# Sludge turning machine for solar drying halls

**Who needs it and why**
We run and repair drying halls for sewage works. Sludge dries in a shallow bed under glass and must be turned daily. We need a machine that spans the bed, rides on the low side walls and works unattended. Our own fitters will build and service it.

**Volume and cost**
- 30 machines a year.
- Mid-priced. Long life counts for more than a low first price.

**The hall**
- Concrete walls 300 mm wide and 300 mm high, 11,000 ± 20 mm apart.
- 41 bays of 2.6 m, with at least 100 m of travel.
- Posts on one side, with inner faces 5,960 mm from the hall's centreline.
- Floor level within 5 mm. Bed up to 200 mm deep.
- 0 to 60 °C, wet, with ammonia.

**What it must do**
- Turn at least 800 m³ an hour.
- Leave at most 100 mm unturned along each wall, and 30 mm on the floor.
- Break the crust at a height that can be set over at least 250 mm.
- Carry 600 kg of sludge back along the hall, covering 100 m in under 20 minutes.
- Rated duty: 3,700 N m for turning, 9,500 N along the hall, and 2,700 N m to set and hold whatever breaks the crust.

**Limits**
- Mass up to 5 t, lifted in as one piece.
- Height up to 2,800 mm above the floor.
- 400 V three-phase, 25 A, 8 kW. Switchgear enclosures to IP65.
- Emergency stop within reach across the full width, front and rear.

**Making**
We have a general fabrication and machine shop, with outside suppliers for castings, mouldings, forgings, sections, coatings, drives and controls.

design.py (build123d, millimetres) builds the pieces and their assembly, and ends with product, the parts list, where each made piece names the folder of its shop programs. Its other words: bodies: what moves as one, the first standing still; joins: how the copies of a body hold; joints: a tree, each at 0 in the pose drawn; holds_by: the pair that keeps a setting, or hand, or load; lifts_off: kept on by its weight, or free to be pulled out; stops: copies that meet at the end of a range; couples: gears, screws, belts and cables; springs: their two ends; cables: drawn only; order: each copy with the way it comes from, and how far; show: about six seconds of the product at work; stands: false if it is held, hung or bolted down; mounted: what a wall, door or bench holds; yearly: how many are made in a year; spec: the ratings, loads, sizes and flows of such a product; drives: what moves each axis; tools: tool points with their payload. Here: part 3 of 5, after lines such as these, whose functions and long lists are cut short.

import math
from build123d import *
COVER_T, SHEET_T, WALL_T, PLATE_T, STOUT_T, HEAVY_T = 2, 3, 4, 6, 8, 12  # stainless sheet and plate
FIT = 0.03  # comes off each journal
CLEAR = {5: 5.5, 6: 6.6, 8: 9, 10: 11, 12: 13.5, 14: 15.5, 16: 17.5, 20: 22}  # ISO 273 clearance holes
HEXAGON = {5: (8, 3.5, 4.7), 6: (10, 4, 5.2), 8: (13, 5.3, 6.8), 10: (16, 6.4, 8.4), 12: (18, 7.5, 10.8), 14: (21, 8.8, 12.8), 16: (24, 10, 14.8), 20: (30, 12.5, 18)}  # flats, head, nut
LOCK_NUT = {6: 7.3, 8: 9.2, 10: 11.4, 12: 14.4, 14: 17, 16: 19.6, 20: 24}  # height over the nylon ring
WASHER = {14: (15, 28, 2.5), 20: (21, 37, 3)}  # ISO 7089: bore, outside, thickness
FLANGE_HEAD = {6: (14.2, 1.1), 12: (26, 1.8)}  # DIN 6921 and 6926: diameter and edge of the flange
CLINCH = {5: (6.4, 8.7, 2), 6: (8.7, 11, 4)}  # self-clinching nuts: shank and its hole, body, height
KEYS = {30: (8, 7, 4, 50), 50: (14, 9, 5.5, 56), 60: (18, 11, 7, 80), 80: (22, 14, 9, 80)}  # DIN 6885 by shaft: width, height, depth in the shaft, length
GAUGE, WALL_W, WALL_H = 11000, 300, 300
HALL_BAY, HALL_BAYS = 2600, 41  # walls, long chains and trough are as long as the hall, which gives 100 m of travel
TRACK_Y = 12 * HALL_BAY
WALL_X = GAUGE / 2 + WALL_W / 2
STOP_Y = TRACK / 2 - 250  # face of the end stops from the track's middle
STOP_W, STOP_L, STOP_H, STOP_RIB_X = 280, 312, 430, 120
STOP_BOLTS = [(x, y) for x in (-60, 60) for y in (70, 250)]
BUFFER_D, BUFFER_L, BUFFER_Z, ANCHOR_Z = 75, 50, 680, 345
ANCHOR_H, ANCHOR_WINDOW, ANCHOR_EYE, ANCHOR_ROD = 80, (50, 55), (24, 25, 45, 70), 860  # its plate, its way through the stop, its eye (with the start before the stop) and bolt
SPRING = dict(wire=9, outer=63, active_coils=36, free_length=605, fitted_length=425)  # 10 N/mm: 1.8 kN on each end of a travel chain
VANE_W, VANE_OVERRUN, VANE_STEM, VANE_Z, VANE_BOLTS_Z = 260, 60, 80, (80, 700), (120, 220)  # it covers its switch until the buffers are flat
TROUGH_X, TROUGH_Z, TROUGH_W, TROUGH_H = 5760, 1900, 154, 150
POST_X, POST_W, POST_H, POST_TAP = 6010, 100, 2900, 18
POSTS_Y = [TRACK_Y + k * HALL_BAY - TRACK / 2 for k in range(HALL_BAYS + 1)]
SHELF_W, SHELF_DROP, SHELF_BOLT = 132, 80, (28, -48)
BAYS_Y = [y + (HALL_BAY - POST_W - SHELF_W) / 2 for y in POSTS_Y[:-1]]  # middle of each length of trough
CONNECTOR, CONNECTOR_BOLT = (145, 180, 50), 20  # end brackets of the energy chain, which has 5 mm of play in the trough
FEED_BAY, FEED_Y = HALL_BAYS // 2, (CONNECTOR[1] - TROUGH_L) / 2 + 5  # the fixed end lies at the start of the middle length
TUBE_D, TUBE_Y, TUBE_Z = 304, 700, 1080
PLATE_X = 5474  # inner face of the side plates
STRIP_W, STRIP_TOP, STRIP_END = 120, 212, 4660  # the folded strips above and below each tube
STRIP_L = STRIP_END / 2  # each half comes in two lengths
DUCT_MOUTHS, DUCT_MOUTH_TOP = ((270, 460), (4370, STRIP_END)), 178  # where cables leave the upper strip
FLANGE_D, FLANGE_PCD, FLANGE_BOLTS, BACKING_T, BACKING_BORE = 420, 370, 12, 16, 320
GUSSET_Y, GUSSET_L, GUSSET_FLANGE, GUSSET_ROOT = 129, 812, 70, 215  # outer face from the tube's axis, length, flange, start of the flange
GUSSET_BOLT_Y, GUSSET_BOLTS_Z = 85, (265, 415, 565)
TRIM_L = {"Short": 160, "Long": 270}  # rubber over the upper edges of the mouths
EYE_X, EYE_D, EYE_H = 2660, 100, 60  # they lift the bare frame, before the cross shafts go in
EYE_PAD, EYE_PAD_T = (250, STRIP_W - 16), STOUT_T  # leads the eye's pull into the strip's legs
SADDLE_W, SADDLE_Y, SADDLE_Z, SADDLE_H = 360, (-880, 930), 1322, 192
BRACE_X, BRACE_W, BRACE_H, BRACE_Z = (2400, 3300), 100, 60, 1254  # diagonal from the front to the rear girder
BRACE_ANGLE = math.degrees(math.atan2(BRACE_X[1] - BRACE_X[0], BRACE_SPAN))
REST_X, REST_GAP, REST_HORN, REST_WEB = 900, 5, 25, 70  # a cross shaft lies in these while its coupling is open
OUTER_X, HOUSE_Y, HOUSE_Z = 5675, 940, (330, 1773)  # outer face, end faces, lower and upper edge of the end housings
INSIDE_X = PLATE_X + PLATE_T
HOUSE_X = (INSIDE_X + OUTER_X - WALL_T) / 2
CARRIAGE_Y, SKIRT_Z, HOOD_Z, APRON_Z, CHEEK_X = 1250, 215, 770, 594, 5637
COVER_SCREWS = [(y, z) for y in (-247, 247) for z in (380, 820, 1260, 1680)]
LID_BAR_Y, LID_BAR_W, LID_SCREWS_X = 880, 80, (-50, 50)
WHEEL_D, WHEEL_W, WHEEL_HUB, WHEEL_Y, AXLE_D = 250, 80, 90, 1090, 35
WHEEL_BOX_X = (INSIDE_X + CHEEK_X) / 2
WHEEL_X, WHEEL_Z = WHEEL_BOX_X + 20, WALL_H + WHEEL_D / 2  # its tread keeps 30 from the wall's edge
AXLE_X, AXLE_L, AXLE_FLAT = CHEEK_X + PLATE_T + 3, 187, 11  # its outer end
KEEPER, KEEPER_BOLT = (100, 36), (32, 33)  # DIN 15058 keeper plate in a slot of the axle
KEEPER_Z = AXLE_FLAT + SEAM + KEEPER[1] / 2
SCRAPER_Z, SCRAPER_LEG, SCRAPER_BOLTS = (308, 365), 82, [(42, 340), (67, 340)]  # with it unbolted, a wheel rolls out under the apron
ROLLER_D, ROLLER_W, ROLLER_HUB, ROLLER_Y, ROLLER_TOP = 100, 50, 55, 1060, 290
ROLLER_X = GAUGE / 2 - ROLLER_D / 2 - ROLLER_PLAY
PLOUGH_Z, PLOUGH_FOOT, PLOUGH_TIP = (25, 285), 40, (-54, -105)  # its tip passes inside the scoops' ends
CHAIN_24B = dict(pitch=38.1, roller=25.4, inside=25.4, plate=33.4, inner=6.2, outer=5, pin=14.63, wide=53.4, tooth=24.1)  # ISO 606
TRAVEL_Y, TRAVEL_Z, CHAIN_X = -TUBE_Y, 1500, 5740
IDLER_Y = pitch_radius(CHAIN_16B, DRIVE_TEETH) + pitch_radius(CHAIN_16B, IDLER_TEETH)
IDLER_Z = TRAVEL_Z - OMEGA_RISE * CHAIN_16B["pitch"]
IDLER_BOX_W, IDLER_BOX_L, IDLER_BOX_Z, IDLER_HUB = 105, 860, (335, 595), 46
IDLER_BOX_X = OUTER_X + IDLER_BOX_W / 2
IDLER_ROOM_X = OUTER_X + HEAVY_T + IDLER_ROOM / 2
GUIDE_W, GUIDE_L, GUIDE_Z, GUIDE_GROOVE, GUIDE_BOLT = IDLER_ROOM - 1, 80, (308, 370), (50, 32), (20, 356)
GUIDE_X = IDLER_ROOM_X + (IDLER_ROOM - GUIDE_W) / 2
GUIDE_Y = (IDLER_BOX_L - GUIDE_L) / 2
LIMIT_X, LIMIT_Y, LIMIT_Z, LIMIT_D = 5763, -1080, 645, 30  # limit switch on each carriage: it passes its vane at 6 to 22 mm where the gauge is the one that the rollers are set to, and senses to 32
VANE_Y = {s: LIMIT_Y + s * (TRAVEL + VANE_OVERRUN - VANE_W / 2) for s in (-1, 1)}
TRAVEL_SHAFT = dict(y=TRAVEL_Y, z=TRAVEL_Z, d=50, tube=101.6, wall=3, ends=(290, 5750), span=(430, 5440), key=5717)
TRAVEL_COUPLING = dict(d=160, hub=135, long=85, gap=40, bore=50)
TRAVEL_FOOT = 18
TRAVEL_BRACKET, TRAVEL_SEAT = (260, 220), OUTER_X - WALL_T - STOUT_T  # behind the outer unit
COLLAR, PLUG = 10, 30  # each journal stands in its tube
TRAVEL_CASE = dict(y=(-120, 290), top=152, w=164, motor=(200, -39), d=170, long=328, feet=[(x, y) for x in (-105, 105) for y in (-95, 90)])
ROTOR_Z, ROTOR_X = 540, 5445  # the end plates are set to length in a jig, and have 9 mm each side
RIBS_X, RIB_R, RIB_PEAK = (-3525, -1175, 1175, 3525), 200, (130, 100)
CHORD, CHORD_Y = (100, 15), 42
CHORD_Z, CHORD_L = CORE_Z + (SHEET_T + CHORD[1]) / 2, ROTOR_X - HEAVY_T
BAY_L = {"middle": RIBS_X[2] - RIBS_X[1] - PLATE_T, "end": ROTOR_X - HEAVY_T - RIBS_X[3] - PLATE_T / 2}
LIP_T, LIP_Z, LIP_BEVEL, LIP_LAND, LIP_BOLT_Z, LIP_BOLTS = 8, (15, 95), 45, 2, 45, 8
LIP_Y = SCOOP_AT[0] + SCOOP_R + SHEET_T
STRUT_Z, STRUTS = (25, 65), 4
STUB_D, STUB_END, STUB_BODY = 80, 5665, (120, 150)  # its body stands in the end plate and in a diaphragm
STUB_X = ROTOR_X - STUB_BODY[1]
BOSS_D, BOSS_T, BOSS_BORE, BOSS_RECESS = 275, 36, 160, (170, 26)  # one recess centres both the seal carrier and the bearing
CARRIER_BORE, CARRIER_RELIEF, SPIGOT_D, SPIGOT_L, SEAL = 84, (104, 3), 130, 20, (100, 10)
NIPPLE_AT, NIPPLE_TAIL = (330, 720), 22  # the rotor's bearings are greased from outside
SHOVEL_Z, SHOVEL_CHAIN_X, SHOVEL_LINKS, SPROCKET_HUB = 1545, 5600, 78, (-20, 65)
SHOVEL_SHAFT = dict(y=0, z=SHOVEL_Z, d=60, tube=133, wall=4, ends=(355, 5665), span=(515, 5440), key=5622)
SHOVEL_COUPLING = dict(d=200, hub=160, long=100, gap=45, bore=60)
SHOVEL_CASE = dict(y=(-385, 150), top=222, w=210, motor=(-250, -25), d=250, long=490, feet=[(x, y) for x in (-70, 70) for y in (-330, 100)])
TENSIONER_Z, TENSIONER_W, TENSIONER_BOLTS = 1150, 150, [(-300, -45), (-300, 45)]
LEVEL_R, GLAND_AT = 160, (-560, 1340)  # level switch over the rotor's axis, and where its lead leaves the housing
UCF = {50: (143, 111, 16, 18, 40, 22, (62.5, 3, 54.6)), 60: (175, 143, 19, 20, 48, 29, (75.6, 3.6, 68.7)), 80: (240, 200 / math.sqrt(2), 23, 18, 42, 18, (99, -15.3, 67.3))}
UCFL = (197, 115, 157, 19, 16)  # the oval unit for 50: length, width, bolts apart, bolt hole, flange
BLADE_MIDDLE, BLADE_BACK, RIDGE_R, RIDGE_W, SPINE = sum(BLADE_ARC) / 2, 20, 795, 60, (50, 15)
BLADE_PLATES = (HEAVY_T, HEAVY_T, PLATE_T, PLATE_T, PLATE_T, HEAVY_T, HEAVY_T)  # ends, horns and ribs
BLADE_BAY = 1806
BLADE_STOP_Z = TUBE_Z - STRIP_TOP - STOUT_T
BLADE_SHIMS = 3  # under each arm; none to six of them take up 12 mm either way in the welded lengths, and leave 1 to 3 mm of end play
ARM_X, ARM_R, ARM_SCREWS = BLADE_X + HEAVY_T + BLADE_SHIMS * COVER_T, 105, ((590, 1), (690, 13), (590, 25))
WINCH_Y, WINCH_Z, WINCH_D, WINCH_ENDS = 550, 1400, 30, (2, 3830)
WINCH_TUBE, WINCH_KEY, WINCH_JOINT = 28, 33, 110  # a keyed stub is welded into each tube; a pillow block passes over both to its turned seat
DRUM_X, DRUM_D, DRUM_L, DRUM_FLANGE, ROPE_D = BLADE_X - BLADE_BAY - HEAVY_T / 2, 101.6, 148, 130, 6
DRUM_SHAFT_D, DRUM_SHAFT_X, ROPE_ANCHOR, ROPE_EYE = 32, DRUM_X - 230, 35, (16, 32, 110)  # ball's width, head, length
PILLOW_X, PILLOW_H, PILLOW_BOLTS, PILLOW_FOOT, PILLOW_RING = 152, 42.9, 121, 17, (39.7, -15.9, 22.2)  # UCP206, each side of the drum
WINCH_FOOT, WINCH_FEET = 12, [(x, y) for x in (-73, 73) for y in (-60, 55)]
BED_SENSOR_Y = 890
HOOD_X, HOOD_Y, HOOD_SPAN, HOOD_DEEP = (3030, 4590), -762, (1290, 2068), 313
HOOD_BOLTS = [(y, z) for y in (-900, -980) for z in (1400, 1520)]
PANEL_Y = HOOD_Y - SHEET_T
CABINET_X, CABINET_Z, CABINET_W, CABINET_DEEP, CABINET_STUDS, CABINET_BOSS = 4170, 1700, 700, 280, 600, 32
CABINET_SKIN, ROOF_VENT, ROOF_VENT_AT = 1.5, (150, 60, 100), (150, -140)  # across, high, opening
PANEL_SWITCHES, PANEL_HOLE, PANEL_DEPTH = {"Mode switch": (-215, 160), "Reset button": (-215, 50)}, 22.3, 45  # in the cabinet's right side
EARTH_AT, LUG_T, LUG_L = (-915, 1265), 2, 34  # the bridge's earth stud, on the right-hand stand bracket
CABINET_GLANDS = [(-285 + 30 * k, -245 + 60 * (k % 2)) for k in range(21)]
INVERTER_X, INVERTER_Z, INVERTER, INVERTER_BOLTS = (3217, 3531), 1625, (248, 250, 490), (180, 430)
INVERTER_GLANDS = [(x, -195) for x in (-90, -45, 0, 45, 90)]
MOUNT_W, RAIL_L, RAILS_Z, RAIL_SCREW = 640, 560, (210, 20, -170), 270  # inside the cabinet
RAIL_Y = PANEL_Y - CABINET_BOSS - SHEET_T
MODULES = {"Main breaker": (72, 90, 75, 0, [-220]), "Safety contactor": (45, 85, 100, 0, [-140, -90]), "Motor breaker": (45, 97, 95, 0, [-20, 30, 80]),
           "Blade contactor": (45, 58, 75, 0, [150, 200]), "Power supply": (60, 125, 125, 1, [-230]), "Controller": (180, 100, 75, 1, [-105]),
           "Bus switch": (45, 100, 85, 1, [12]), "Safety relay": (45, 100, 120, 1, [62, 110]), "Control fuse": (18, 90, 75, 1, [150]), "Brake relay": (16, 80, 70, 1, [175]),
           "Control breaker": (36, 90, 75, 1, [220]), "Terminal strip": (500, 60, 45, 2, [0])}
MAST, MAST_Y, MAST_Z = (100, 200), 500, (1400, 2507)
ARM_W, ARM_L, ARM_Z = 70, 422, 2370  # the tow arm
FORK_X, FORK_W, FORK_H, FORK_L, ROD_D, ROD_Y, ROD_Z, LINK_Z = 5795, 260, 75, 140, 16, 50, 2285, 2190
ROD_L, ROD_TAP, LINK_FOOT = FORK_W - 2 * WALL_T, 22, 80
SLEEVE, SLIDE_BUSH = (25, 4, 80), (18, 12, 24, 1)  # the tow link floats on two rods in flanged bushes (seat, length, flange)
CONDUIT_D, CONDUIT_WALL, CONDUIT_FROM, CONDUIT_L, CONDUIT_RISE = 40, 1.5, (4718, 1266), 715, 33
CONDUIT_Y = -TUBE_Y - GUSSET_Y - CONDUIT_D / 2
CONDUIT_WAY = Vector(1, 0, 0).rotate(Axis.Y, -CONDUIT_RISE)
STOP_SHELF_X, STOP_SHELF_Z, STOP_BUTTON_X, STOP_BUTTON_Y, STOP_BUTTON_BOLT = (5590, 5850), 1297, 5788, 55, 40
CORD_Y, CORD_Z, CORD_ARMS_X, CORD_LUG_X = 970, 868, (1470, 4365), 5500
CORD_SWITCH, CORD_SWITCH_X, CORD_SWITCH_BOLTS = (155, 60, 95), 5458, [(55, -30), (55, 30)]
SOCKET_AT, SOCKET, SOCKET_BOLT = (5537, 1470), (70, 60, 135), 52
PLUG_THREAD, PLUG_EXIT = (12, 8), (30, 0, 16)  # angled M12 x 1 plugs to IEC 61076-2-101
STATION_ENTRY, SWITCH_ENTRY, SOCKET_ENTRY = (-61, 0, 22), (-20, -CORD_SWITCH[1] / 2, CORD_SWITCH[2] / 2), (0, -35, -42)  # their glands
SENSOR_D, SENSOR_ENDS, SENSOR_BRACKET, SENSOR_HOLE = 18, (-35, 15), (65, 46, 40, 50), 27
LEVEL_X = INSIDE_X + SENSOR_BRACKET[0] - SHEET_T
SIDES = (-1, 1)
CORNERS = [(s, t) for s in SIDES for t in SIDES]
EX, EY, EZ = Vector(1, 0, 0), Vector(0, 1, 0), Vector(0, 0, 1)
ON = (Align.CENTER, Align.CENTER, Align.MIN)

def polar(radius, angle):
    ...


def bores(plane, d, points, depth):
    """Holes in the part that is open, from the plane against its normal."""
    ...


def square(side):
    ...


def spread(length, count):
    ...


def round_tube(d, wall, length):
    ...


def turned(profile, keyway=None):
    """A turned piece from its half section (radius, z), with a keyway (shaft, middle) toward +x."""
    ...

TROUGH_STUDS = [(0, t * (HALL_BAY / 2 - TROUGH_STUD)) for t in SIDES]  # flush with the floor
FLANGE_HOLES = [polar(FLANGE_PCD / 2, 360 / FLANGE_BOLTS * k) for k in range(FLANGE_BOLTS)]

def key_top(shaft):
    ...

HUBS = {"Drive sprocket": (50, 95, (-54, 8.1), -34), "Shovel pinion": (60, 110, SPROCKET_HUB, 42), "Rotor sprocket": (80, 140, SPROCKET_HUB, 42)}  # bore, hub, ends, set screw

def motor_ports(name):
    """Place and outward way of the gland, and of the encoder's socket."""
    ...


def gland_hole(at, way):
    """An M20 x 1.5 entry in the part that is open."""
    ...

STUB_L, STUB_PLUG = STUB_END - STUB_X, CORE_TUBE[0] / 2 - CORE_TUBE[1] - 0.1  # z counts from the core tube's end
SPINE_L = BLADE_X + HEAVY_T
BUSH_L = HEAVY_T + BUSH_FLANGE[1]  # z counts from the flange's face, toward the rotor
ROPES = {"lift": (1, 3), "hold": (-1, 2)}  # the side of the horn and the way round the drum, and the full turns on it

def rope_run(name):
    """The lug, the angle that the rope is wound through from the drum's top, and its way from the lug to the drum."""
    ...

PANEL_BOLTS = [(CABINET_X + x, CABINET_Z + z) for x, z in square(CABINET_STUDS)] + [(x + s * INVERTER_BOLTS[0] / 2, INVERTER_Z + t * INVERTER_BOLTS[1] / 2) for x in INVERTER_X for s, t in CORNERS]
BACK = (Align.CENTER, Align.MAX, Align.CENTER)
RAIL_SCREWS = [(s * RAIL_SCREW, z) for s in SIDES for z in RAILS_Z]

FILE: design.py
def make_stop_station_base():
    with BuildPart() as base:
        with BuildSketch():
            RectangleRounded(122, 80, 8)
        extrude(amount=43)
        bores(Plane.XY.offset(14), 6, [(t * STOP_BUTTON_BOLT, 0) for t in SIDES], 14)
        gland_hole(STATION_ENTRY, (-1, 0, 0))
    return base.part


def make_stop_station_lid():
    with BuildPart() as lid:
        with BuildSketch(Plane.XY.offset(43)):
            RectangleRounded(122, 80, 8)
        extrude(amount=20)
        fillet(lid.edges().group_by(Axis.Z)[-1], 4)
        with Locations((0, 0, 63)):
            Cylinder(16, 18, align=ON)
    return lid.part


def make_stop_station_head():
    with BuildPart() as head:
        add(turned([(0, 81), (13, 81), (13, 90), (21, 92), (21, 109), (0, 109)]))
        fillet(head.edges().group_by(Axis.Z)[-1], 9)
    return head.part


def make_cord_switch():
    with BuildPart() as switch:
        Box(*CORD_SWITCH, align=BACK)
        fillet(switch.edges().filter_by(Axis.Y), 10)
        bores(Plane.XZ.offset(CORD_SWITCH[1]), CLEAR[6], CORD_SWITCH_BOLTS, CORD_SWITCH[1])
        gland_hole(SWITCH_ENTRY, (0, 0, 1))
    return switch.part


def make_cord_switch_plunger():
    return turned([(0, 0), (24, 0), (24, 45), (14, 55), (14, 95), (6, 100), (6, 120), (0, 120)])


def make_cord_spring():
    """Enclosed tension spring with its threaded stud."""
    return turned([(0, -25), (5, -25), (5, 0), (12, 0), (12, 130), (6, 136), (6, 170), (0, 170)])


def make_pendant_socket():
    with BuildPart() as socket:
        Box(SOCKET[0], 10, SOCKET[2], align=BACK)
        Box(SOCKET[0] - 6, SOCKET[1], 84, align=BACK)
        fillet(socket.edges().filter_by(Axis.Y), 6)
        bores(Plane.XZ.offset(10), CLEAR[6], [(0, t * SOCKET_BOLT) for t in SIDES], 10)
        gland_hole(SOCKET_ENTRY, (0, 0, -1))
    return socket.part


# ---------------------------------------------------------------- Fasteners
def hexagon(flats, high):
    r, edge = flats / math.sqrt(3), 0.062 * flats
    with BuildPart() as head:
        add(turned([(0, 0), (flats / 2, 0), (r + 0.01, edge), (r + 0.01, high - edge), (flats / 2, high), (0, high)]))
        with BuildSketch():
            RegularPolygon(r, 6)
        extrude(amount=high, mode=Mode.INTERSECT)
    return head.part


def make_bolt(d, long):
    with BuildPart() as bolt:
        add(hexagon(*HEXAGON[d][:2]))
        add(turned([(0, 0), (d / 2, 0), (d / 2, 0.6 - long), (d / 2 - 0.6, -long), (0, -long)]))
    return bolt.part


def make_nut(d):
    with BuildPart() as nut:
        add(hexagon(HEXAGON[d][0], HEXAGON[d][2]))
        Cylinder(d / 2, 4 * d, mode=Mode.SUBTRACT)
    return nut.part


def make_lock_nut(d):
    flats, _, high = HEXAGON[d]
    with BuildPart() as nut:
        add(hexagon(flats, high))
        with Locations((0, 0, high)):
            Cone(0.47 * flats, 0.4 * flats, LOCK_NUT[d] - high, align=ON)
        Cylinder(d / 2, 4 * d, mode=Mode.SUBTRACT)
    return nut.part


def make_clinch_nut(d):
    shank, body, high = CLINCH[d]
    return turned([(d / 2, -0.9), (shank / 2, -0.9), (shank / 2, 0), (body / 2, 0), (body / 2, high), (d / 2, high)])


def make_clinch_stud(d, long):
    return turned([(0, 0), (d / 2, 0), (d / 2, long - 0.6), (d / 2 - 0.6, long), (0, long)])


def flanged(fastener, d):
    outside, edge = FLANGE_HEAD[d]
    with BuildPart() as piece:
        add(fastener)
        add(turned([(d / 2 + 1, 0), (outside / 2, 0), (outside / 2, edge), (d / 2 + 1, 2.5 * edge)]))
    return piece.part


def make_washer(d):
    bore, outside, t = WASHER[d]
    return round_tube(outside, (outside - bore) / 2, t)


def make_set_screw(d, long):
    with BuildPart() as screw:
        add(turned([(0, 0), (d / 2, 0), (d / 2, 0.6 - long), (d / 2 - 0.6, -long), (0, -long)]))
        with BuildSketch():
            RegularPolygon(d / 4, 6, major_radius=False)
        extrude(amount=-0.35 * min(d, long), mode=Mode.SUBTRACT)
    return screw.part


def make_sunk_screw(d, long):
    head = 2.24 * d / 2
    with BuildPart() as screw:
        add(turned([(0, 0), (head, 0), (d / 2, d / 2 - head), (d / 2, 0.6 - long), (d / 2 - 0.6, -long), (0, -long)]))
        with BuildSketch():
            RegularPolygon(d / 3, 6, major_radius=False)
        extrude(amount=-0.4 * d, mode=Mode.SUBTRACT)
    return screw.part


# ---------------------------------------------------------------- Placing, joining and the order of assembly
HAND = {-1: "left", 1: "right"}
SHOVEL_SHAFTS = {-1: "shovel shaft", 1: "right shovel shaft"}
END = {-1: "front", 1: "rear"}
ANCHORS = {(s, t): f"anchor {END[t]} {HAND[s]}" for s, t in CORNERS}
PLACES, BODIES, JOINS, IDLE, PORTS = {}, {"hall": []}, [], [], {}


def place(name, at, body="bridge"):
    """Enters one copy of a piece and gives that copy's name."""
    PLACES.setdefault(name, []).append(at)
    BODIES.setdefault(body, []).append(f"{name}-{len(PLACES[name])}")
    return BODIES[body][-1]


def facing(at, way, across=None):
    return Plane(origin=at, x_dir=across, z_dir=way).location


def turn(side):
    return Rot(0, 0, 90 - 90 * side)


def put(way, travel, *copies):
    return [{"put": list(copies), "from": list(way), "travel": travel}]


def first(*copies):
    return [{"put": list(copies)}]


def by_path(legs, *copies):
    """The legs lead from the place outward."""
    return [{"put": list(copies), "path": [list(leg) for leg in legs]}]


def one_by_one(steps):
    return [{**step, "put": [copy]} for step in steps for copy in step["put"]]


def group(name, steps, way, travel):
    return [{"group": name, "steps": steps}] + put(way, travel, "@" + name)


def welded(way, travel, copy, *others):
    """TIG and MAG welds. Long seams are stitched. Butts in girders, core tube, chords and spine go right through and are ground flush; sheets meet ribs in fillets with dressed toes."""
    # Weldments and pieces too long for the shop's 2 m bath are pickled by spray afterwards
    JOINS.extend([copy, other, "weld"] for other in others)
    return put(way, travel, copy)


def nuts(d, seats, way, body="bridge"):
    return put(way, 2 * d, *[place(f"Lock nut M{d}", facing(seat, way), body) for seat in seats])


def washers(d, seats, way):
    return put(way, 2 * d, *[place(f"Washer M{d}", facing(seat, way)) for seat in seats])


def bolted(d, long, seats, way, body="bridge", grip=None, washer=False, kind="Bolt"):
    """Bolts that bear on the seats and look along way. They take lock nuts if they grip so much, and thread locker if not."""
    steps, under = (washers(d, seats, way), way * WASHER[d][2]) if washer else ([], Vector())
    steps += put(way, long + 2, *[place(f"{kind} M{d}x{long}", facing(under + seat, way), body) for seat in seats])
    return steps + (nuts(d, [Vector(seat) - way * grip for seat in seats], -way, body) if grip else [])


def clinched(d, seats, way, sheet):
    copies = [place(f"Clinch nut M{d}", facing(seat, way)) for seat in seats]
    JOINS.extend([copy, sheet, "press"] for copy in copies)
    return put(way, 5, *copies)


def set_screw(d, long, axis, tip, way, body, travel=60):
    return put(way, travel, place(f"Set screw M{d}x{long}", facing(Vector(axis) + way * (tip + long), way), body))


def key(shaft, axis, way, body):
    return put(way, 20, place(f"Key {KEYS[shaft][0]}", facing(Vector(axis) + way * (shaft / 2 - KEYS[shaft][2]), way, EX), body))


def gland(port, at, way):
    PORTS[port] = Vector(at) - way * 10, way
    return put(way, 12, place("Gland", facing(at, way)))


def plug(port, at, way, leg, *onward):
    seat = facing(at, way, leg)
    PORTS[port] = (seat * Pos(PLUG_EXIT)).position, leg
    return by_path((way * (PLUG_THREAD[1] + 1), *onward), place("Plug", seat))


def motor_fittings(name, axis, leg):
    (box, side), (cowl, end) = motor_ports(name)
    return gland(f"{name} motor", box + axis, side) + plug(f"{name} encoder", cowl + axis, end, leg)


def idle(name, at, axis):
    """A body that turns freely on the bridge."""
    IDLE.append({"name": name, "type": "hinge", "on": "bridge", "moves": name, "at": list(at), "axis": list(axis)})
    return name


def spring_foot(s, t):
    return Vector(s * CHAIN_X, TRACK_Y + t * (STOP_Y + STOP_L), ANCHOR_Z)


def end_stop(s, t):
    foot, x, y, back, way = WALL_H + HEAVY_T, s * WALL_X, TRACK_Y + t * STOP_Y, TRACK_Y + t * (STOP_Y + HEAVY_T), t * EY
    base = place("Stop base", Pos(x, y, WALL_H) * turn(t), "hall")
    upright, plate = [place(name, Pos(x, y + t * (far - HEAVY_T / 2), foot) * turn(s), "hall") for name, far in (("Stop upright", HEAVY_T), ("Anchor plate", STOP_L))]
    frame = first(base) + welded(EZ, 50, upright, base) + welded(EZ, 50, plate, base) + welded(way, 30, place("Spring guide", facing(spring_foot(s, t), way), "hall"), plate)
    for k in SIDES:
        frame += welded(EZ, 450, place("Stop rib", Pos(x + k * STOP_RIB_X, back, foot) * turn(t), "hall"), base, upright, plate)
    steps = group(f"end stop {s} {t}", frame, EZ, 500) + bolted(16, 50, [(x + u, y + t * v, foot) for u, v in STOP_BOLTS], EZ, "hall")
    buffer = facing((s * WHEEL_BOX_X, y, BUFFER_Z), -way)
    steps += put(-way, 40, place("Buffer plate", buffer, "hall"), place("Buffer rubber", buffer, "hall")) + nuts(12, [(s * WHEEL_BOX_X, back, BUFFER_Z)], way, "hall")
    steps += put(-way, ANCHOR_ROD, place("Chain anchor", facing((s * CHAIN_X, y - t * ANCHOR_EYE[3], ANCHOR_Z), -way, EX), ANCHORS[s, t]))
    steps += put(way, SPRING["free_length"], place("Anchor spring", facing(spring_foot(s, t), way), "hall"))
    for name, far in (("Spring seat", 0), ("Nut M16", HEAVY_T), ("Nut M16", HEAVY_T + HEXAGON[16][2])):  # the two nuts lock each other, and take up 200 mm as the chain wears
        steps += put(way, 60, place(name, facing(spring_foot(s, t) + way * (SPRING["fitted_length"] + far), way), ANCHORS[s, t]))
    return steps


def track():
    steps = first(*[place("Wall", Pos(s * WALL_X, TRACK_Y, 0) * turn(s), "hall") for s in SIDES], *[place("Hall post", Pos(POST_X, y, 0), "hall") for y in POSTS_Y])
    for s, t in CORNERS:
        steps += end_stop(s, t)
    for s in SIDES:
        face, y = WALL_X + WALL_W / 2, TRACK_Y + VANE_Y[s]
        for name, x in (("Vane packer", face), ("Limit vane", face + HEAVY_T)):
            steps += put(EZ, 300, place(name, Pos(s * x, y, 0) * turn(s), "hall"))
        steps += bolted(12, 45, [(s * (face + 2 * HEAVY_T), y, z) for z in VANE_BOLTS_Z], s * EX, "hall")
    return steps


def trough():
    """The nuts are only run up, so that each length can grow in its slots."""
    steps = put(-EY, 20, *[place("Trough shelf", Pos(POST_X, y - POST_W / 2, TROUGH_Z), "hall") for y in POSTS_Y])
    steps += bolted(12, 20, [(POST_X + s * SHELF_BOLT[0], y - POST_W / 2 - WALL_T, TROUGH_Z + SHELF_BOLT[1]) for y in POSTS_Y for s in SIDES], -EY, "hall", kind="Flange bolt")
    floor = TROUGH_Z + COVER_T
    for k, bay in enumerate(sorted(BAYS_Y, key=abs)):
        length = place("Trough", Pos(TROUGH_X, bay, TROUGH_Z), "hall")
        studs = [place("Clinch stud M6x16", facing((TROUGH_X + x, bay + y, floor), -EZ), "hall") for x, y in TROUGH_STUDS]
        JOINS.extend([stud, length, "press"] for stud in studs)
        built = first(length) + put(EZ, 20, *studs)
        if bay < BAYS_Y[FEED_BAY]:
            built += welded(EZ, TROUGH_H, place("Glide rail", Pos(TROUGH_X, bay, floor + CONNECTOR[2]), "hall"), length)
        steps += [{"group": f"trough {k + 1}", "steps": built}] + by_path([EZ * 300] if k else [EZ * 20, EY * 2 * HALL_BAY], f"@trough {k + 1}")  # the first length slides in under the tow arm
    steps += put(-EZ, 15, *[place("Flange nut M6", facing((TROUGH_X + x, bay + y, TROUGH_Z - WALL_T), -EZ), "hall") for bay in BAYS_Y for x, y in TROUGH_STUDS])
    feed = BAYS_Y[FEED_BAY] + FEED_Y
    steps += put(EZ, 200, place("Chain connector", Pos(TROUGH_X, feed, floor), "hall"))
    return steps + bolted(6, 16, [(TROUGH_X, feed + t * CONNECTOR_BOLT, TROUGH_Z) for t in SIDES], -EZ, "hall")


def girder(t):
    """Gives the steps, and the tube, outer upper strip and upper gusset of each half."""
    y, steps, tubes, strips, gussets, middle = t * TUBE_Y, [], {}, {}, {}, []
    for s in SIDES:
        before = middle  # the strips are butt welded end to end, as they carry two thirds of the bending
        tubes[s] = tube = place("Main tube", facing((0, y, TUBE_Z), s * EX, EY))
        steps += first(tube) if s < 0 else welded(EX, 50, tube, tubes[-1])
        steps += welded(s * EX, 30, place("Tube flange", facing((s * (PLATE_X - HEAVY_T), y, TUBE_Z), s * EX, EY)), tube)
        for x, length, arm in zip((0, s * STRIP_L), ("Inner", "Outer"), CORD_ARMS_X):
            strips[s], lower = place(f"{length} upper strip", Pos(x, y, TUBE_Z + STRIP_TOP) * turn(s)), place("Lower strip", Pos(x, y, TUBE_Z - STRIP_TOP) * turn(s) * Rot(180, 0, 0))
            steps += welded(EZ, 100, strips[s], tube, *before[:1]) + welded(-EZ, 100, lower, tube, *before[1:])
            steps += welded(t * EY, 150, place("Cord arm", Pos(s * arm, t * (TUBE_Y + STRIP_W / 2), CORD_Z) * turn(t)), lower)
            before = [strips[s], lower]
            middle = middle or before
        heel, hand = turn(-t) * Pos(-s * t * PLATE_X, -TUBE_Y - GUSSET_Y, TUBE_Z), HAND[-s * t]
        gussets[s] = place(f"Upper gusset {hand}", heel)
        steps += welded(EZ, 200, gussets[s], tube) + welded(-EZ, 200, place(f"Lower gusset {hand}", heel * Rot(0, 180, 0)), tube)
        pad = place("Eye pad", Pos(s * EYE_X, y, TUBE_Z + STRIP_TOP))
        steps += welded(EZ, 50, pad, strips[s]) + welded(EZ, 50, place("Lifting eye", Pos(s * EYE_X, y, TUBE_Z + STRIP_TOP + EYE_PAD_T)), pad)
        if t > 0:
            steps += welded(-EZ, 50, place("Blade stop", Pos(s * DRUM_X, y, BLADE_STOP_Z)), lower)
    return steps, tubes, strips, gussets


def frame():
    (steps, front, duct, gussets), (rear_steps, rear, strips, _) = girder(-1), girder(1)
    steps += group("rear girder", rear_steps, EY, 300)
    steps += welded(EZ, 300, place("Saddle", Pos(0, 0, SADDLE_Z)), *front.values(), *rear.values())
    across, along = polar(1, BRACE_ANGLE)[::-1]
    for number, s in enumerate(SIDES, 1):
        steps += welded(EZ, 50, place("Shaft rest", Pos(s * REST_X, 0, 0)), f"Inner upper strip-{number}", f"Inner upper strip-{number + 2}")
        brace = facing((s * sum(BRACE_X) / 2, 0, BRACE_Z), (s * across, along, 0), (-s * along, across, 0))
        steps += welded(EZ, 200, place("Brace", brace), duct[s], strips[s])
        steps += welded(EZ, 200, place("Winch bracket", Pos(s * DRUM_X, 0, WINCH_Z - PILLOW_H)), rear[s], strips[s])
        steps += welded(EZ - EY, 200, place("Stand bracket", Pos(HOOD_X[s > 0] + s * PLATE_T / 2, 0, 0)), front[1], duct[1])
    foot = Vector(CONDUIT_FROM[0], CONDUIT_Y, CONDUIT_FROM[1])
    conduit = place("Conduit", facing(foot, CONDUIT_WAY, EY))
    steps += welded(-EY, 100, conduit, gussets[1])
    for end, way in ((foot, -CONDUIT_WAY), (foot + CONDUIT_WAY * CONDUIT_L, CONDUIT_WAY)):
        bush = place("Conduit bush", facing(end, way, EY))
        JOINS.append([bush, conduit, "press"])
        steps += put(way, 25, bush)
    leg, edge = (STRIP_W - SHEET_T) / 2, TUBE_Z + DUCT_MOUTH_TOP
    for number, s in enumerate(SIDES, 1):
        for t in SIDES:
            trim = place("Short edge trim", Pos(s * sum(DUCT_MOUTHS[0]) / 2, t * leg - TUBE_Y, edge))
            JOINS.append([trim, f"Inner upper strip-{number}", "clamp"])
            steps += by_path((-EZ * 10, t * EY * 150), trim)
        trim = place("Long edge trim", Pos(s * (STRIP_END - TRIM_L["Long"] / 2 - 3), -leg - TUBE_Y, edge))
        JOINS.append([trim, duct[s], "clamp"])
        steps += put(s * EX, TRIM_L["Long"] + 10, trim)
    return steps

def mast(plate):
    x = PLATE_X - MAST[0] / 2
    pole, arm = place("Mast", Pos(x, MAST_Y, MAST_Z[0])), place("Tow arm", facing((PLATE_X, MAST_Y, ARM_Z), EX, EY))
    steps = first(pole) + welded(EZ, 20, place("Mast cap", Pos(x, MAST_Y, MAST_Z[1])), pole) + welded(EX, 50, arm, pole)
    JOINS.append([pole, plate, "weld"])
    return group("mast", steps + welded(-EZ, 100, place("Tow fork", Pos(FORK_X, MAST_Y, ARM_Z - ARM_W / 2)), arm), EZ, 500)


def tow_link():
    """Slides across the hall on its rods, so that the energy chain's moving end follows the trough."""
    body, axes = "tow link", [Vector(FORK_X, MAST_Y + t * ROD_Y, ROD_Z) for t in SIDES]
    link = place("Tow link", Pos(TROUGH_X, MAST_Y, LINK_Z), body)
    steps = first(link)
    for axis in axes:
        sleeve = place("Tow sleeve", facing(axis - EX * SLEEVE[2] / 2, EX), body)
        steps += welded(EX, SLEEVE[2], sleeve, link)
        for s in SIDES:
            bush = place("Slide bush", facing(axis + EX * (s * SLEEVE[2] / 2), s * EX), body)
            JOINS.append([bush, sleeve, "press"])
            steps += put(s * EX, 15, bush)
        steps += put(EX, ROD_L, place("Tow rod", facing(axis - EX * ROD_L / 2, EX)))
    steps += put(-EZ, 60, place("Chain connector", Pos(TROUGH_X, MAST_Y, LINK_Z) * Rot(180, 0, 0), body))
    steps = group("link on its rods", steps + bolted(6, 16, [(TROUGH_X, MAST_Y + t * CONNECTOR_BOLT, LINK_Z + WALL_T) for t in SIDES], EZ, body), -EZ, 100)
    for s in SIDES:
        steps += bolted(8, 20, [axis + EX * (s * FORK_W / 2) for axis in axes], s * EX)
    return steps


def housing(s):
    """The welded body of a carriage."""
    out = s * EX
    plate, wall = place("Side plate", Pos(s * (PLATE_X + PLATE_T / 2), 0, 0)), place(f"Outer wall {HAND[s]}", Pos(s * OUTER_X, 0, 0))
    steps = first(plate) + welded(out, 60, place("Bearing boss", facing((s * PLATE_X, 0, ROTOR_Z), -out, EY)), plate)
    for t in SIDES:
        steps += welded(out, 30, place("Backing ring", facing((s * INSIDE_X, t * TUBE_Y, TUBE_Z), out, EY)), plate)
        for up in SIDES:
            steps += welded(out, 30, place("Backing bar", Pos(s * (INSIDE_X + HEAVY_T / 2), t * (TUBE_Y + GUSSET_BOLT_Y), TUBE_Z + up * GUSSET_BOLTS_Z[1])), plate)
    inner, end = s * (OUTER_X - WALL_T), s * (WALL_T - HOUSE_Y)
    steps += welded(out, 30, place("Bearing bracket", Pos(inner, TRAVEL_Y, TRAVEL_Z) * turn(s)), plate)
    ends = [(CORD_SWITCH_X + x, CORD_Z + z) for x, z in CORD_SWITCH_BOLTS] + [(SOCKET_AT[0], SOCKET_AT[1] + k * SOCKET_BOLT) for k in SIDES if s > 0]
    shell = first(wall) + clinched(6, [(inner, y, z) for y, z in COVER_SCREWS], -out, wall) + clinched(6, [(s * x, end, z) for x, z in ends], s * EY, wall)
    JOINS.append([wall, plate, "weld"])
    steps += group(f"{HAND[s]} shell", shell, out, 100)
    for t in SIDES:
        hood = place("Wheel hood", Pos(s * WHEEL_BOX_X, t * CARRIAGE_Y, HOOD_Z) * turn(t))
        steps += welded(t * EY, 330, hood, plate, wall)
        steps += welded(t * EY, 330, place("Wheel cheek", Pos(s * (CHEEK_X + PLATE_T / 2), t * WHEEL_Y, WHEEL_Z) * turn(t)), hood, wall)
        steps += welded(-out, 100, place("Roller bracket", Pos(s * ROLLER_X, t * ROLLER_Y, ROLLER_TOP) * turn(s)), plate)
        steps += welded(-out, 100, place("Wall plough", Pos(s * PLATE_X, t * CARRIAGE_Y, sum(PLOUGH_Z) / 2) * turn(s) * Rot(90 - 90 * s * t, 0, 0)), plate)
        steps += welded(EZ, 50, place("Lid bar", Pos(s * HOUSE_X, t * LID_BAR_Y, HOUSE_Z[1])), plate, wall)
    top = IDLER_BOX_Z[1]
    box = place("Idler box", Pos(s * IDLER_BOX_X, TRAVEL_Y, top) * turn(s))
    back = place("Idler box back", Pos(s * OUTER_X, TRAVEL_Y, 0) * turn(s))
    panel = first(back)
    for t in SIDES:
        panel += welded(-out, 30, place("Idler nut", facing((s * OUTER_X, TRAVEL_Y + t * IDLER_Y, IDLER_Z), -out)), back)
    JOINS.append([back, wall, "weld"])
    steps += group(f"{HAND[s]} idler back", panel, out, 50) + welded(out, 120, box, back)
    for t in SIDES:
        steps += welded(t * EY, 30, place("Idler box end", Pos(s * IDLER_ROOM_X, TRAVEL_Y + t * (IDLER_BOX_L - WALL_T) / 2, top - WALL_T)), box, back)
    steps += welded(EZ, 80, place("Limit bracket", Pos(s * LIMIT_X, LIMIT_Y, LIMIT_Z) * turn(s)), box)
    steps += welded(out, 200, place("Level bracket", facing((s * (LEVEL_X + SHEET_T), 0, ROTOR_Z + LEVEL_R), out, -EZ)), plate)
    steps += welded(-EY, 120, place(f"Stop shelf {HAND[s]}", Pos(s * STOP_BUTTON_X, -HOUSE_Y, STOP_SHELF_Z)), wall)
    steps += welded(s * EY, 60, place("Cord lug", turn(s) * Pos(CORD_LUG_X, CORD_Y, CORD_Z)), wall)
    return steps + (mast(plate) if s > 0 else [])


def running_gear(s, t):
    out, y, where = s * EX, t * WHEEL_Y, f"{END[t]} {HAND[s]}"
    hub = facing((s * WHEEL_X, y, WHEEL_Z), out, EZ)
    wheel = idle(f"wheel {where}", hub.position, EX)
    steps = put(t * EY, 300, place("Wheel centre", hub, wheel), place("Wheel tread", hub, wheel), place("Wheel bearings", hub))
    steps += put(t * EY, 300, *[place(name, facing((s * (WHEEL_X + k * (WHEEL_HUB / 2 + 0.25)), y, WHEEL_Z), k * out)) for name, k in (("Wheel spacer", -1), ("Short wheel spacer", 1))])
    steps += put(-out, AXLE_L + 10, place("Wheel axle", facing((s * AXLE_X, y, WHEEL_Z), -out, EZ)))
    steps += put(EZ, 40, place("Keeper plate", Pos(s * (PLATE_X - PLATE_T / 2), y, WHEEL_Z + KEEPER_Z)))
    steps += bolted(10, 25, [(s * (PLATE_X - PLATE_T), y + k * KEEPER_BOLT[0], WHEEL_Z + KEEPER_BOLT[1]) for k in SIDES], -out, grip=2 * PLATE_T)
    steps += put(t * EY, 100, place("Wheel scraper", Pos(s * WHEEL_BOX_X, t * CARRIAGE_Y, SCRAPER_Z[0]) * turn(t)))
    for x, way in ((PLATE_X, -out), (CHEEK_X + PLATE_T, out)):
        steps += bolted(8, 16, [(s * x, t * (CARRIAGE_Y - back), z) for back, z in SCRAPER_BOLTS], way)
    hub = Pos(s * ROLLER_X, t * ROLLER_Y, ROLLER_TOP - ROLLER_HUB / 2)
    steps += put(-EZ, 100, place("Guide roller", hub, idle(f"roller {where}", hub.position, EZ)), place("Roller bearings", hub))
    top = hub.position + EZ * (ROLLER_HUB / 2 + HEAVY_T)
    steps += bolted(20, 100, [hub.position - EZ * ROLLER_HUB / 2], -EZ, kind="Axle bolt") + washers(20, [top], EZ) + nuts(20, [top + EZ * WASHER[20][2]], EZ)
    y, face = TRAVEL_Y + t * IDLER_Y, s * (OUTER_X + IDLER_BOX_W)
    hub = facing((s * CHAIN_X, y, IDLER_Z), out, EY)
    steps += put(-EZ, 200, place("Idler", hub, idle(f"idler {where}", hub.position, EX)), place("Idler bearing", hub))
    steps += put(-EZ, 200, *[place(f"{size} idler spacer", facing((s * (CHAIN_X + k * IDLER_HUB / 2), y, IDLER_Z), k * out)) for size, k in (("Long", -1), ("Short", 1))])
    steps += bolted(20, 130, [(face, y, IDLER_Z)], out, kind="Axle bolt")
    y = TRAVEL_Y + t * GUIDE_Y
    steps += put(-EZ, 80, place("Chain guide", Pos(s * GUIDE_X, y, GUIDE_Z[0]) * turn(s)))
    return steps + bolted(8, 25, [(face, y + k * GUIDE_BOLT[0], GUIDE_BOLT[1]) for k in SIDES], out)


def flange_unit(bore, at, way, screw, body, travel=100, come=None):
    """Gives the step, and the corners of its seat."""
    seat = facing(at, way, screw)
    return put(come or way, travel, place(f"Flange unit {bore}", seat), place(f"Inner ring {bore}", seat, body)), [Vector(at) + Vector(0, y, z) for y, z in square(UCF[bore][1])]


def carriage(s):
    out = s * EX
    steps = housing(s)
    for t in SIDES:
        steps += running_gear(s, t)
    seat = facing((s * INSIDE_X, TRAVEL_Y, TRAVEL_Z), out, EZ)
    steps += put(EZ, 400, place("Oval unit", seat), place("Oval unit ring", seat, "travel shaft"))
    for z in (TRAVEL_Z + up * UCFL[2] / 2 for up in SIDES):
        steps += bolted(16, 45, [(s * PLATE_X, TRAVEL_Y, z)], -out) + by_path((out * 60, EZ * 450), place("Lock nut M16", facing((s * (INSIDE_X + UCFL[4]), TRAVEL_Y, z), out)))
    step, corners = flange_unit(TRAVEL_SHAFT["d"], (s * TRAVEL_SEAT, TRAVEL_Y, TRAVEL_Z), -out, EZ, "travel shaft", 400, EZ)
    steps += step + bolted(14, 50, [corner + out * (WALL_T + STOUT_T) for corner in corners], out, grip=WALL_T + STOUT_T + UCF[50][3])
    steps += put(out, 30, place("Grease nipple", facing((s * OUTER_X, s * NIPPLE_AT[0], NIPPLE_AT[1]), out)))
    steps += by_path((-out * 36, EY * 60, out * 300), place("Level switch", facing((s * LEVEL_X, 0, ROTOR_Z + LEVEL_R), -out, EZ)))
    steps += put(-out, 40, place("Limit switch", facing((s * LIMIT_X, LIMIT_Y, LIMIT_Z), -out, EZ)))
    steps += put(out, 35, place("Switch nut", facing((s * (LIMIT_X + PLATE_T), LIMIT_Y, LIMIT_Z), out, EZ)))
    steps += plug(("level", s), (s * (LEVEL_X - SENSOR_ENDS[1]), 0, ROTOR_Z + LEVEL_R), -out, -EY, -EY * 100, out * 300) + gland(("housing", s), (s * PLATE_X, *GLAND_AT), -out)
    steps += plug(("limit", s), (s * (LIMIT_X - SENSOR_ENDS[1]), LIMIT_Y, LIMIT_Z), -out, EZ)
    station = Pos(s * STOP_BUTTON_X, -HOUSE_Y - STOP_BUTTON_Y, STOP_SHELF_Z) * turn(s)
    steps += put(EZ, 100, *[place(f"Stop station {part}", station) for part in ("base", "lid", "head")])
    steps += bolted(6, 16, [station.position + Vector(k * STOP_BUTTON_BOLT, 0, -SHEET_T) for k in SIDES], -EZ)
    switch = turn(s) * Pos(CORD_SWITCH_X, -HOUSE_Y, CORD_Z)
    steps += put(-s * EY, 100, place("Cord switch", switch), place("Cord switch plunger", facing((s * (CORD_SWITCH_X - CORD_SWITCH[0] / 2), -s * CORD_Y, CORD_Z), -out)))
    steps += bolted(6, 70, [(switch * Pos(x, -CORD_SWITCH[1], z)).position for x, z in CORD_SWITCH_BOLTS], -s * EY)
    steps += gland(("button", s), (station * Pos(STATION_ENTRY)).position, -out) + gland(("cord", s), (switch * Pos(SWITCH_ENTRY)).position, EZ)
    steps += put(-out, 40, place("Cord spring", facing((s * (CORD_LUG_X - PLATE_T / 2), s * CORD_Y, CORD_Z), -out))) + nuts(10, [(s * (CORD_LUG_X + PLATE_T / 2), s * CORD_Y, CORD_Z)], out)
    if s > 0:
        socket = Vector(SOCKET_AT[0], -HOUSE_Y, SOCKET_AT[1])
        steps += put(-EY, 100, place("Pendant socket", Pos(socket)))
        steps += bolted(6, 20, [socket + Vector(0, -10, k * SOCKET_BOLT) for k in SIDES], -EY) + gland("pendant", socket + SOCKET_ENTRY, -EZ)
        steps += tow_link()
    steps = group(f"{HAND[s]} carriage", steps, out, 320)
    for t in SIDES:
        for y, z in FLANGE_HOLES:  # each bolt comes down beside the girder
            lane = t * (TUBE_Y + FLANGE_D / 2 + 5 if t * y > -1 else TUBE_Y / 3)
            steps += by_path((-out * 60, EY * (lane - t * TUBE_Y - y), EZ * 1000), place("Bolt M16x35", facing((s * (PLATE_X - HEAVY_T), t * TUBE_Y + y, TUBE_Z + z), -out)))
    for t, up in CORNERS:  # the bolt next to the tube comes in through the gusset's window
        near, *others = [(s * (PLATE_X - PLATE_T), t * (TUBE_Y + GUSSET_BOLT_Y), TUBE_Z + up * z) for z in GUSSET_BOLTS_Z]
        steps += by_path((-out * 200, t * EY * 300), place("Bolt M12x25", facing(near, -out))) + one_by_one(bolted(12, 25, others, -out))
    return steps


def rotor_seal(s):
    """Seal and stub meet over a fitting sleeve, which covers the keyway."""
    seal = place("Shaft seal", facing((s * (PLATE_X - SPIGOT_L + SEAL[1] + 1), 0, ROTOR_Z), -s * EX))
    carrier = place("Seal carrier", facing((s * PLATE_X, 0, ROTOR_Z), -s * EX, EY))
    JOINS.append([seal, carrier, "press"])
    return group(f"{HAND[s]} seal", first(carrier) + put(-s * EX, 30, seal), s * EX, 250)


def shovel_bearings(s):
    """They go in one by one through the service window, once the carriage is bolted on."""
    out = s * EX
    steps, corners = flange_unit(SHOVEL_SHAFT["d"], (s * INSIDE_X, 0, SHOVEL_Z), out, EZ, SHOVEL_SHAFTS[s], 220)
    for corner in corners:  # each bolt comes down beside the shaft
        steps += by_path((-out * 55, EY * corner.Y / 2, EZ * 400), place("Bolt M16x50", facing(corner - out * PLATE_T, -out)))
    steps += nuts(16, [corner + out * UCF[60][3] for corner in corners], out)
    step, corners = flange_unit(STUB_D, (s * (PLATE_X + BOSS_T), 0, ROTOR_Z), out, -EZ, "rotor", 220)
    return steps + step + bolted(20, 50, [corner + out * UCF[80][3] for corner in corners], out, washer=True)


def cross_shaft(name, shaft, coupling, s):
    """Coupling and tubular shaft on one side of a gear motor; until its carriage comes, the shaft lies in its rest and on a trestle."""
    driver, out, d = f"{name.lower()} shaft", s * EX, shaft["d"]
    body = SHOVEL_SHAFTS[s] if name == "Shovel" else driver
    axis, face = Vector(0, shaft["y"], shaft["z"]), shaft["ends"][0]

    def hub(x, way, body):
        seat = axis + out * x
        steps = key(d, seat - way * coupling["long"] / 2, EZ, body) + put(way, coupling["long"] + 10, place(f"{name} coupling hub", facing(seat, way, EZ), body))
        return steps + set_screw(10, 35, seat - way * 0.6 * coupling["long"], key_top(d), EZ, body)

    tube = place(f"{name} shaft tube", facing(axis + out * shaft["span"][0], out, EZ), body)
    steps = first(tube)
    for end, x, way in (("inner", shaft["span"][0], -out), ("outer", shaft["span"][1], out)):
        steps += welded(way, PLUG + 10, place(f"{name} {end} journal", facing(axis + out * x, way, EZ), body), tube)
    spider = place(f"{name} coupling spider", facing(axis + out * (face - coupling["gap"] / 2), out, EZ), driver)
    built = {"group": f"{HAND[s]} {name.lower()} tube", "steps": steps + hub(face, -out, body)}
    return hub(face - coupling["gap"], out, driver) + put(out, 60, spider) + [built] + by_path((out * 60, EZ * 300), "@" + built["group"])


def on_saddle(d, long, feet, foot):
    """Bolts through a motor's foot; each nut comes up beside the tube."""
    steps = bolted(d, long, [(x, y, SADDLE_Z + foot) for x, y in feet], EZ)
    for x, y in feet:
        away = EY * math.copysign(120, y - math.copysign(TUBE_Y, y))
        steps += by_path((-EZ * 2 * d, away, -EZ * 500), place(f"Lock nut M{d}", facing((x, y, SADDLE_Z - PLATE_T), -EZ)))
    return steps


def main_drives():
    steps = []
    for name, shaft, case, coupling in (("Shovel", SHOVEL_SHAFT, SHOVEL_CASE, SHOVEL_COUPLING), ("Travel", TRAVEL_SHAFT, TRAVEL_CASE, TRAVEL_COUPLING)):
        axis = (0, shaft["y"], shaft["z"])
        steps += put(EZ, 500, place(f"{name} gear motor", Pos(axis)), place(f"{name} output", facing(axis, EX, EZ), f"{name.lower()} shaft"))
        if name == "Shovel":
            steps += bolted(16, 35, [(x, y, SADDLE_Z - PLATE_T) for x, y in case["feet"]], -EZ)
        else:
            steps += on_saddle(12, 40, [(x, TRAVEL_Y + y) for x, y in case["feet"]], TRAVEL_FOOT)
        steps += motor_fittings(name, axis, -EZ)
        for s in SIDES:
            steps += cross_shaft(name, shaft, coupling, s)
    return steps


def winch():
    axis = Vector(0, WINCH_Y, WINCH_Z)
    steps = first(place("Blade gear motor", Pos(axis)), place("Blade output", facing(axis, EX, EZ), "winch"))
    blocks = [(s, k, axis + EX * (s * (DRUM_X + k * PILLOW_X))) for s, k in CORNERS]
    for s in SIDES:
        out, drum = s * EX, axis + EX * (s * DRUM_X)
        shaft, barrel = place("Winch shaft", facing(axis + out * WINCH_JOINT, out, EZ), "winch"), place("Drum barrel", facing(drum - out * DRUM_L / 2, out, EZ), "winch")
        inner, outer = [place("Drum flange", facing(drum + out * (k * DRUM_L / 2), k * out, EZ), "winch") for k in SIDES]
        side = first(shaft) + welded(-out, PLUG + 10, place("Winch stub", facing(axis + out * WINCH_JOINT, -out, EZ), "winch"), shaft)
        axle = place("Drum shaft", facing(axis + out * DRUM_SHAFT_X, out, EZ), "winch")
        side += welded(out, PLUG + 10, axle, shaft) + welded(out, 300, inner, axle) + welded(out, 300, barrel, inner) + welded(out, 150, outer, axle, barrel)
        for k, at in [block[1:] for block in blocks if block[0] == s]:
            seat = facing(at, k * out, EZ)
            side += put(k * out, 100 if k > 0 else DRUM_X, place("Pillow block", seat), place("Inner ring 30", seat, "winch"))
            side += set_screw(6, 6, at + out * (k * (PILLOW_RING[2] - 5)), WINCH_D / 2, EZ, "winch", 30)
        steps += group(f"{HAND[s]} winch shaft", side + key(WINCH_D, axis + out * WINCH_KEY, EZ, "winch"), out, 80)
    steps = group("winch", steps, EZ, 400) + on_saddle(10, 35, [(x, WINCH_Y + y) for x, y in WINCH_FEET], WINCH_FOOT)
    steps += bolted(14, 45, [at + Vector(0, t * PILLOW_BOLTS / 2, PILLOW_FOOT - PILLOW_H) for _, _, at in blocks for t in SIDES], EZ, grip=PILLOW_FOOT + PLATE_T, washer=True)
    steps += motor_fittings("Blade", axis, -EX) + put(EZ, 50, place("Bed sensor", Pos(0, BED_SENSOR_Y, SADDLE_Z)))
    return steps + plug("bed", (0, BED_SENSOR_Y, SADDLE_Z + SENSOR_ENDS[1]), EZ, -EX)


def rotor():
    """Tube, ribs and stubs first; the scoops close round them, then come the end plates, and the bolted lips last."""
    tubes = {s: place("Core tube", facing((0, 0, ROTOR_Z), s * EX, EZ), "rotor") for s in SIDES}
    stubs = {s: place("Rotor stub", facing((s * STUB_X, 0, ROTOR_Z), s * EX, -EZ), "rotor") for s in SIDES}
    ribs = [place("Rotor rib", Pos(x, 0, ROTOR_Z), "rotor") for x in RIBS_X]
    steps = first(tubes[-1]) + welded(EX, 50, tubes[1], tubes[-1])
    for s, halves in zip(SIDES, ((1, 0), (2, 3))):
        for k in halves:
            steps += welded(s * EX, STUB_X + 10 - s * RIBS_X[k], ribs[k], tubes[s])
        steps += welded(s * EX, PLUG + 10, stubs[s], tubes[s])
    start, bays, lips = -CHORD_L, [], []
    for number, size in enumerate(("end", "middle", "middle", "middle", "end")):
        long, scoops = BAY_L[size], {}
        for t in SIDES:
            bay = Pos(start + long / 2, 0, ROTOR_Z) * Rot(90 - 90 * t, 0, 0)
            sheet = place(f"{size.title()} scoop", bay, "rotor")
            steps += welded(t * Vector(0, *polar(1, 60)), 500, sheet, *ribs[max(number - 1, 0):number + 1], *scoops.values())
            scoops[t] = sheet
            for x in spread(long * STRUTS / (STRUTS + 1), STRUTS):  # the ribs tie the lip too, and all spans are equal
                steps += welded(t * EZ, 150, place("Strut", bay * Pos(x, 0, 0), "rotor"), sheet)
            lips += put(t * EY, 50, place(f"{size.title()} lip", bay * facing((0, LIP_Y + LIP_T, LIP_Z[1]), -EY, -EX), "rotor"))
            lips += bolted(10, 25, [(bay * Pos(x, LIP_Y + LIP_T, LIP_BOLT_Z)).position for x in spread(long, LIP_BOLTS)], t * EY, "rotor", LIP_T + SHEET_T, kind="Sunk screw")
        start += long + PLATE_T
        bays.append(scoops)
    chords = {(s, t): place("Rotor chord", facing((0, t * CHORD_Y, ROTOR_Z + t * CHORD_Z), s * EX, EY), "rotor") for s, t in CORNERS}
    for t in SIDES:
        steps += group(f"chord {t}", first(chords[-1, t]) + welded(EX, 50, chords[1, t], chords[-1, t]), EX, 2 * ROTOR_X)
        JOINS.extend([chords[s, t], other, "weld"] for s in SIDES for other in ribs[::-s][:2] + [scoops[t] for scoops in bays[::-s][:3]])
    for s, scoops in zip(SIDES, (bays[0], bays[-1])):
        steps += welded(s * EX, STUB_L, place("Rotor diaphragm", Pos(s * (STUB_X + HEAVY_T / 2), 0, ROTOR_Z), "rotor"), stubs[s], *scoops.values())
        steps += welded(s * EX, STUB_L, place("Rotor end", Pos(s * (ROTOR_X - HEAVY_T / 2), 0, ROTOR_Z), "rotor"), stubs[s], *scoops.values(), *[chords[s, t] for t in SIDES])
    return steps + lips


def blade():
    x, steps, plates, bays = -SPINE_L, [], [], []
    for name, t in zip(("end", "horn", "rib", "rib", "rib", "horn", "end"), BLADE_PLATES):
        plates.append(place(f"Blade {name}", Pos(x + t / 2, 0, ROTOR_Z), "blade"))
        steps += welded(EX, 50, plates[-1], *bays[-1]) if bays else first(plates[-1])
        x += t + BLADE_BAY
        if len(plates) < len(BLADE_PLATES):
            skin, back = [place(sheet, Pos(x - BLADE_BAY / 2, 0, ROTOR_Z), "blade") for sheet in ("Blade skin", "Blade back")]
            steps += welded(-EY, 100, skin, plates[-1]) + welded(EY, 300, back, plates[-1], skin)
            bays.append((skin, back))
    outward = EY.rotate(Axis.X, BLADE_MIDDLE)
    halves = [place("Blade spine", facing(EZ * ROTOR_Z + outward * (RIDGE_R + SPINE[1] / 2), s * EX, EX.cross(outward)), "blade") for s in SIDES]
    steps += group("spine", first(halves[0]) + welded(EX, 50, halves[1], halves[0]), outward, 50)
    JOINS.extend([half, other, "weld"] for s, half in zip(SIDES, halves) for other in plates[::-s][:4] + [back for _, back in bays[::-s][:3]])
    for s in SIDES:
        for name, (side, _) in ROPES.items():
            (lug, _, way), out = rope_run(name), s * side * EX
            face = Vector(s * DRUM_X, lug.X, lug.Y) + out * HEAVY_T / 2
            steps += put(out, 30, place("Rope eye", facing(face + out * ROPE_EYE[0] / 2, way, EX), "blade")) + bolted(12, 45, [face + out * ROPE_EYE[0]], out, "blade", ROPE_EYE[0] + HEAVY_T)
    return steps


def blade_pivot(s):
    out = s * EX
    steps = one_by_one(put(out, 30, *[place("Blade shim", Pos(s * (SPINE_L + (k + 0.5) * COVER_T), 0, ROTOR_Z), "blade") for k in range(BLADE_SHIMS)]))
    steps += put(out, 250, place(f"Blade arm {HAND[s]}", Pos(s * ARM_X, 0, ROTOR_Z), "blade"))
    steps += put(out, 40, *[place("Sunk screw M12x35", facing(Vector(s * (ARM_X + HEAVY_T), 0, ROTOR_Z) + Vector(0, *polar(*screw)), out), "blade") for screw in ARM_SCREWS])
    return steps + put(out, 250, place("Blade bush", facing((s * (ARM_X + BUSH_L), 0, ROTOR_Z), -out), "blade"))


def chain_drives(s):
    """Locks the bearings, and fits sprockets, chains and covers."""
    out = s * EX
    steps = shovel_bearings(s) + set_screw(10, 8, (s * (INSIDE_X + UCF[50][6][2] - 7), TRAVEL_Y, TRAVEL_Z), (TRAVEL_SHAFT["d"] - FIT) / 2, EZ, "travel shaft", 30)
    rings = ((50, TRAVEL_SEAT, -1, TRAVEL_Y, TRAVEL_Z, EZ, "travel shaft"), (60, INSIDE_X, 1, 0, SHOVEL_Z, EZ, SHOVEL_SHAFTS[s]), (80, PLATE_X + BOSS_T, 1, 0, ROTOR_Z, -EZ, "rotor"))
    wheels = (("Drive sprocket", CHAIN_X, TRAVEL_SHAFT["key"]), ("Shovel pinion", SHOVEL_CHAIN_X, SHOVEL_SHAFT["key"]), ("Rotor sprocket", SHOVEL_CHAIN_X, SHOVEL_SHAFT["key"]))
    for (bore, seat, k, y, z, way, body), (name, x, keyway) in zip(rings, wheels):
        steps += set_screw(10, 8, (s * (seat + k * (UCF[bore][6][2] - 7)), y, z), (bore - FIT) / 2, way, body, 30) + key(bore, (s * keyway, y, z), way, body)
        wheel = place(name, facing((s * x, y, z), out, way), body)
        if body == "rotor":
            flags = bolted(12, 16, [(s * (x - CHAIN_24B["tooth"] / 2), 0, z + up * LEVEL_R) for up in SIDES], -out, body)
            steps += group(f"{HAND[s]} rotor sprocket", first(wheel) + flags, out, 120)
        else:
            steps += put(out, 120, wheel)
        steps += set_screw(10, 20, (s * (x + HUBS[name][3]), y, z), key_top(bore), way, body, 40)
    steps += [{"put": [place("Shovel chain", facing((s * SHOVEL_CHAIN_X, 0, ROTOR_Z), out, s * EY))], "in_place": "threaded"}]
    for t in SIDES:  # the shovel turns both ways, so either run may be the slack one
        body, shoe = [place(f"Tensioner {part}", Pos(s * x, 0, TENSIONER_Z) * turn(-t)) for part, x in (("body", INSIDE_X + TENSIONER_W / 2), ("shoe", SHOVEL_CHAIN_X))]
        steps += by_path((t * EY * 60, EZ * 750), body, shoe) + bolted(12, 25, [(s * PLATE_X, -t * y, TENSIONER_Z + z) for y, z in TENSIONER_BOLTS], -out)
    steps += [{"put": [place("Omega loop", facing((s * CHAIN_X, TRAVEL_Y, TRAVEL_Z), out, s * EY))], "in_place": "threaded"}]
    return steps + put(out, 50, place("Chain cover", turn(s) * Pos(OUTER_X, 0, 0))) + bolted(6, 12, [(s * (OUTER_X + COVER_T), y, z) for y, z in COVER_SCREWS], out)


def lid(s):
    steps = put(EZ, 50, place("Lid", Pos(s * HOUSE_X, 0, HOUSE_Z[1])))
    return steps + bolted(8, 16, [(s * HOUSE_X + x, t * LID_BAR_Y, HOUSE_Z[1] + COVER_T) for x in LID_SCREWS_X for t in SIDES], EZ)


def switchgear():
    back = Pos(CABINET_X, PANEL_Y, CABINET_Z)
    steps = first(place("Hood", Pos(sum(HOOD_X) / 2, HOOD_Y, HOOD_SPAN[1]))) + put(-EY, 350, place("Cabinet", back), place("Roof vent", back * Pos(*ROOF_VENT_AT, CABINET_W / 2)))
    glands = [(CABINET_X + x, PANEL_Y + y, CABINET_Z - CABINET_W / 2) for x, y in CABINET_GLANDS]
    for x in INVERTER_X:
        steps += put(-EY, 350, *[place(name, Pos(x, PANEL_Y, INVERTER_Z)) for name in ("Inverter", "Inverter keypad")])
        glands += [(x + u, PANEL_Y + v, INVERTER_Z - INVERTER[2] / 2) for u, v in INVERTER_GLANDS]
    steps += bolted(8, 16, [(x, HOOD_Y, z) for x, z in PANEL_BOLTS], EY) + put(-EZ, 20, *[place("Gland", facing(at, -EZ)) for at in glands])
    plate = place("Mounting plate", back * Pos(0, -CABINET_BOSS, 0))
    steps += group("mounting plate", first(plate) + clinched(5, [(CABINET_X + x, RAIL_Y + SHEET_T, CABINET_Z + z) for x, z in RAIL_SCREWS], EY, plate), -EY, 300)
    steps += bolted(8, 16, [(CABINET_X + x, RAIL_Y, CABINET_Z + z) for x, z in square(CABINET_STUDS)], -EY)
    rails = [place("DIN rail", Pos(CABINET_X, RAIL_Y, CABINET_Z + z)) for z in RAILS_Z]
    steps += put(-EY, 300, *rails) + bolted(5, 8, [(CABINET_X + x, RAIL_Y - 1, CABINET_Z + z) for x, z in RAIL_SCREWS], -EY)
    for name, (_, _, _, rail, along) in MODULES.items():
        modules = [place(name, Pos(CABINET_X + x, RAIL_Y, CABINET_Z + RAILS_Z[rail])) for x in along]
        JOINS.extend([module, rails[rail], "snap"] for module in modules)
        steps += put(-EY, 300, *modules)
    for name, (y, z) in PANEL_SWITCHES.items():
        seat = Vector(CABINET_X + CABINET_W / 2, PANEL_Y + y, CABINET_Z + z)
        PORTS[name] = seat - EX * PANEL_DEPTH, -EX
        steps += put(EX, 50, place(name, facing(seat, EX, EZ))) + put(-EX, 50, place("Panel nut", facing(seat - EX * CABINET_SKIN, -EX)))
    steps = group("switchgear", steps + put(-EY, 50, place("Cabinet door", back), place("Door seal", back)), -EY, 400)
    for s in SIDES:
        steps += bolted(10, 25, [(HOOD_X[s > 0] + s * PLATE_T, y, z) for y, z in HOOD_BOLTS], s * EX, grip=PLATE_T + SHEET_T)
    stud = Vector(HOOD_X[1], *EARTH_AT)
    PORTS["earth"] = stud - EX * 4.6 - EZ * LUG_L, -EZ
    return steps + put(-EX, 30, place("Earth lug", facing(stud, -EX, -EZ))) + bolted(8, 20, [stud - EX * LUG_T], -EX, grip=LUG_T + PLATE_T)


def machine():
    steps = frame() + main_drives() + winch() + carriage(-1)
    steps += group("blade", blade() + blade_pivot(-1), -EZ, 1300) + rotor_seal(-1)
    steps += [{"group": "rotor", "steps": rotor()}] + by_path((EX * 240, -EY * 40, -EZ * 1000), "@rotor")
    return steps + blade_pivot(1) + carriage(1) + rotor_seal(1) + chain_drives(-1) + chain_drives(1) + switchgear()


ORDER = track() + group("machine", machine(), EZ, 2500) + lid(-1) + lid(1) + trough()


def placed(name, piece):
    return [at * piece for at in PLACES[name]]
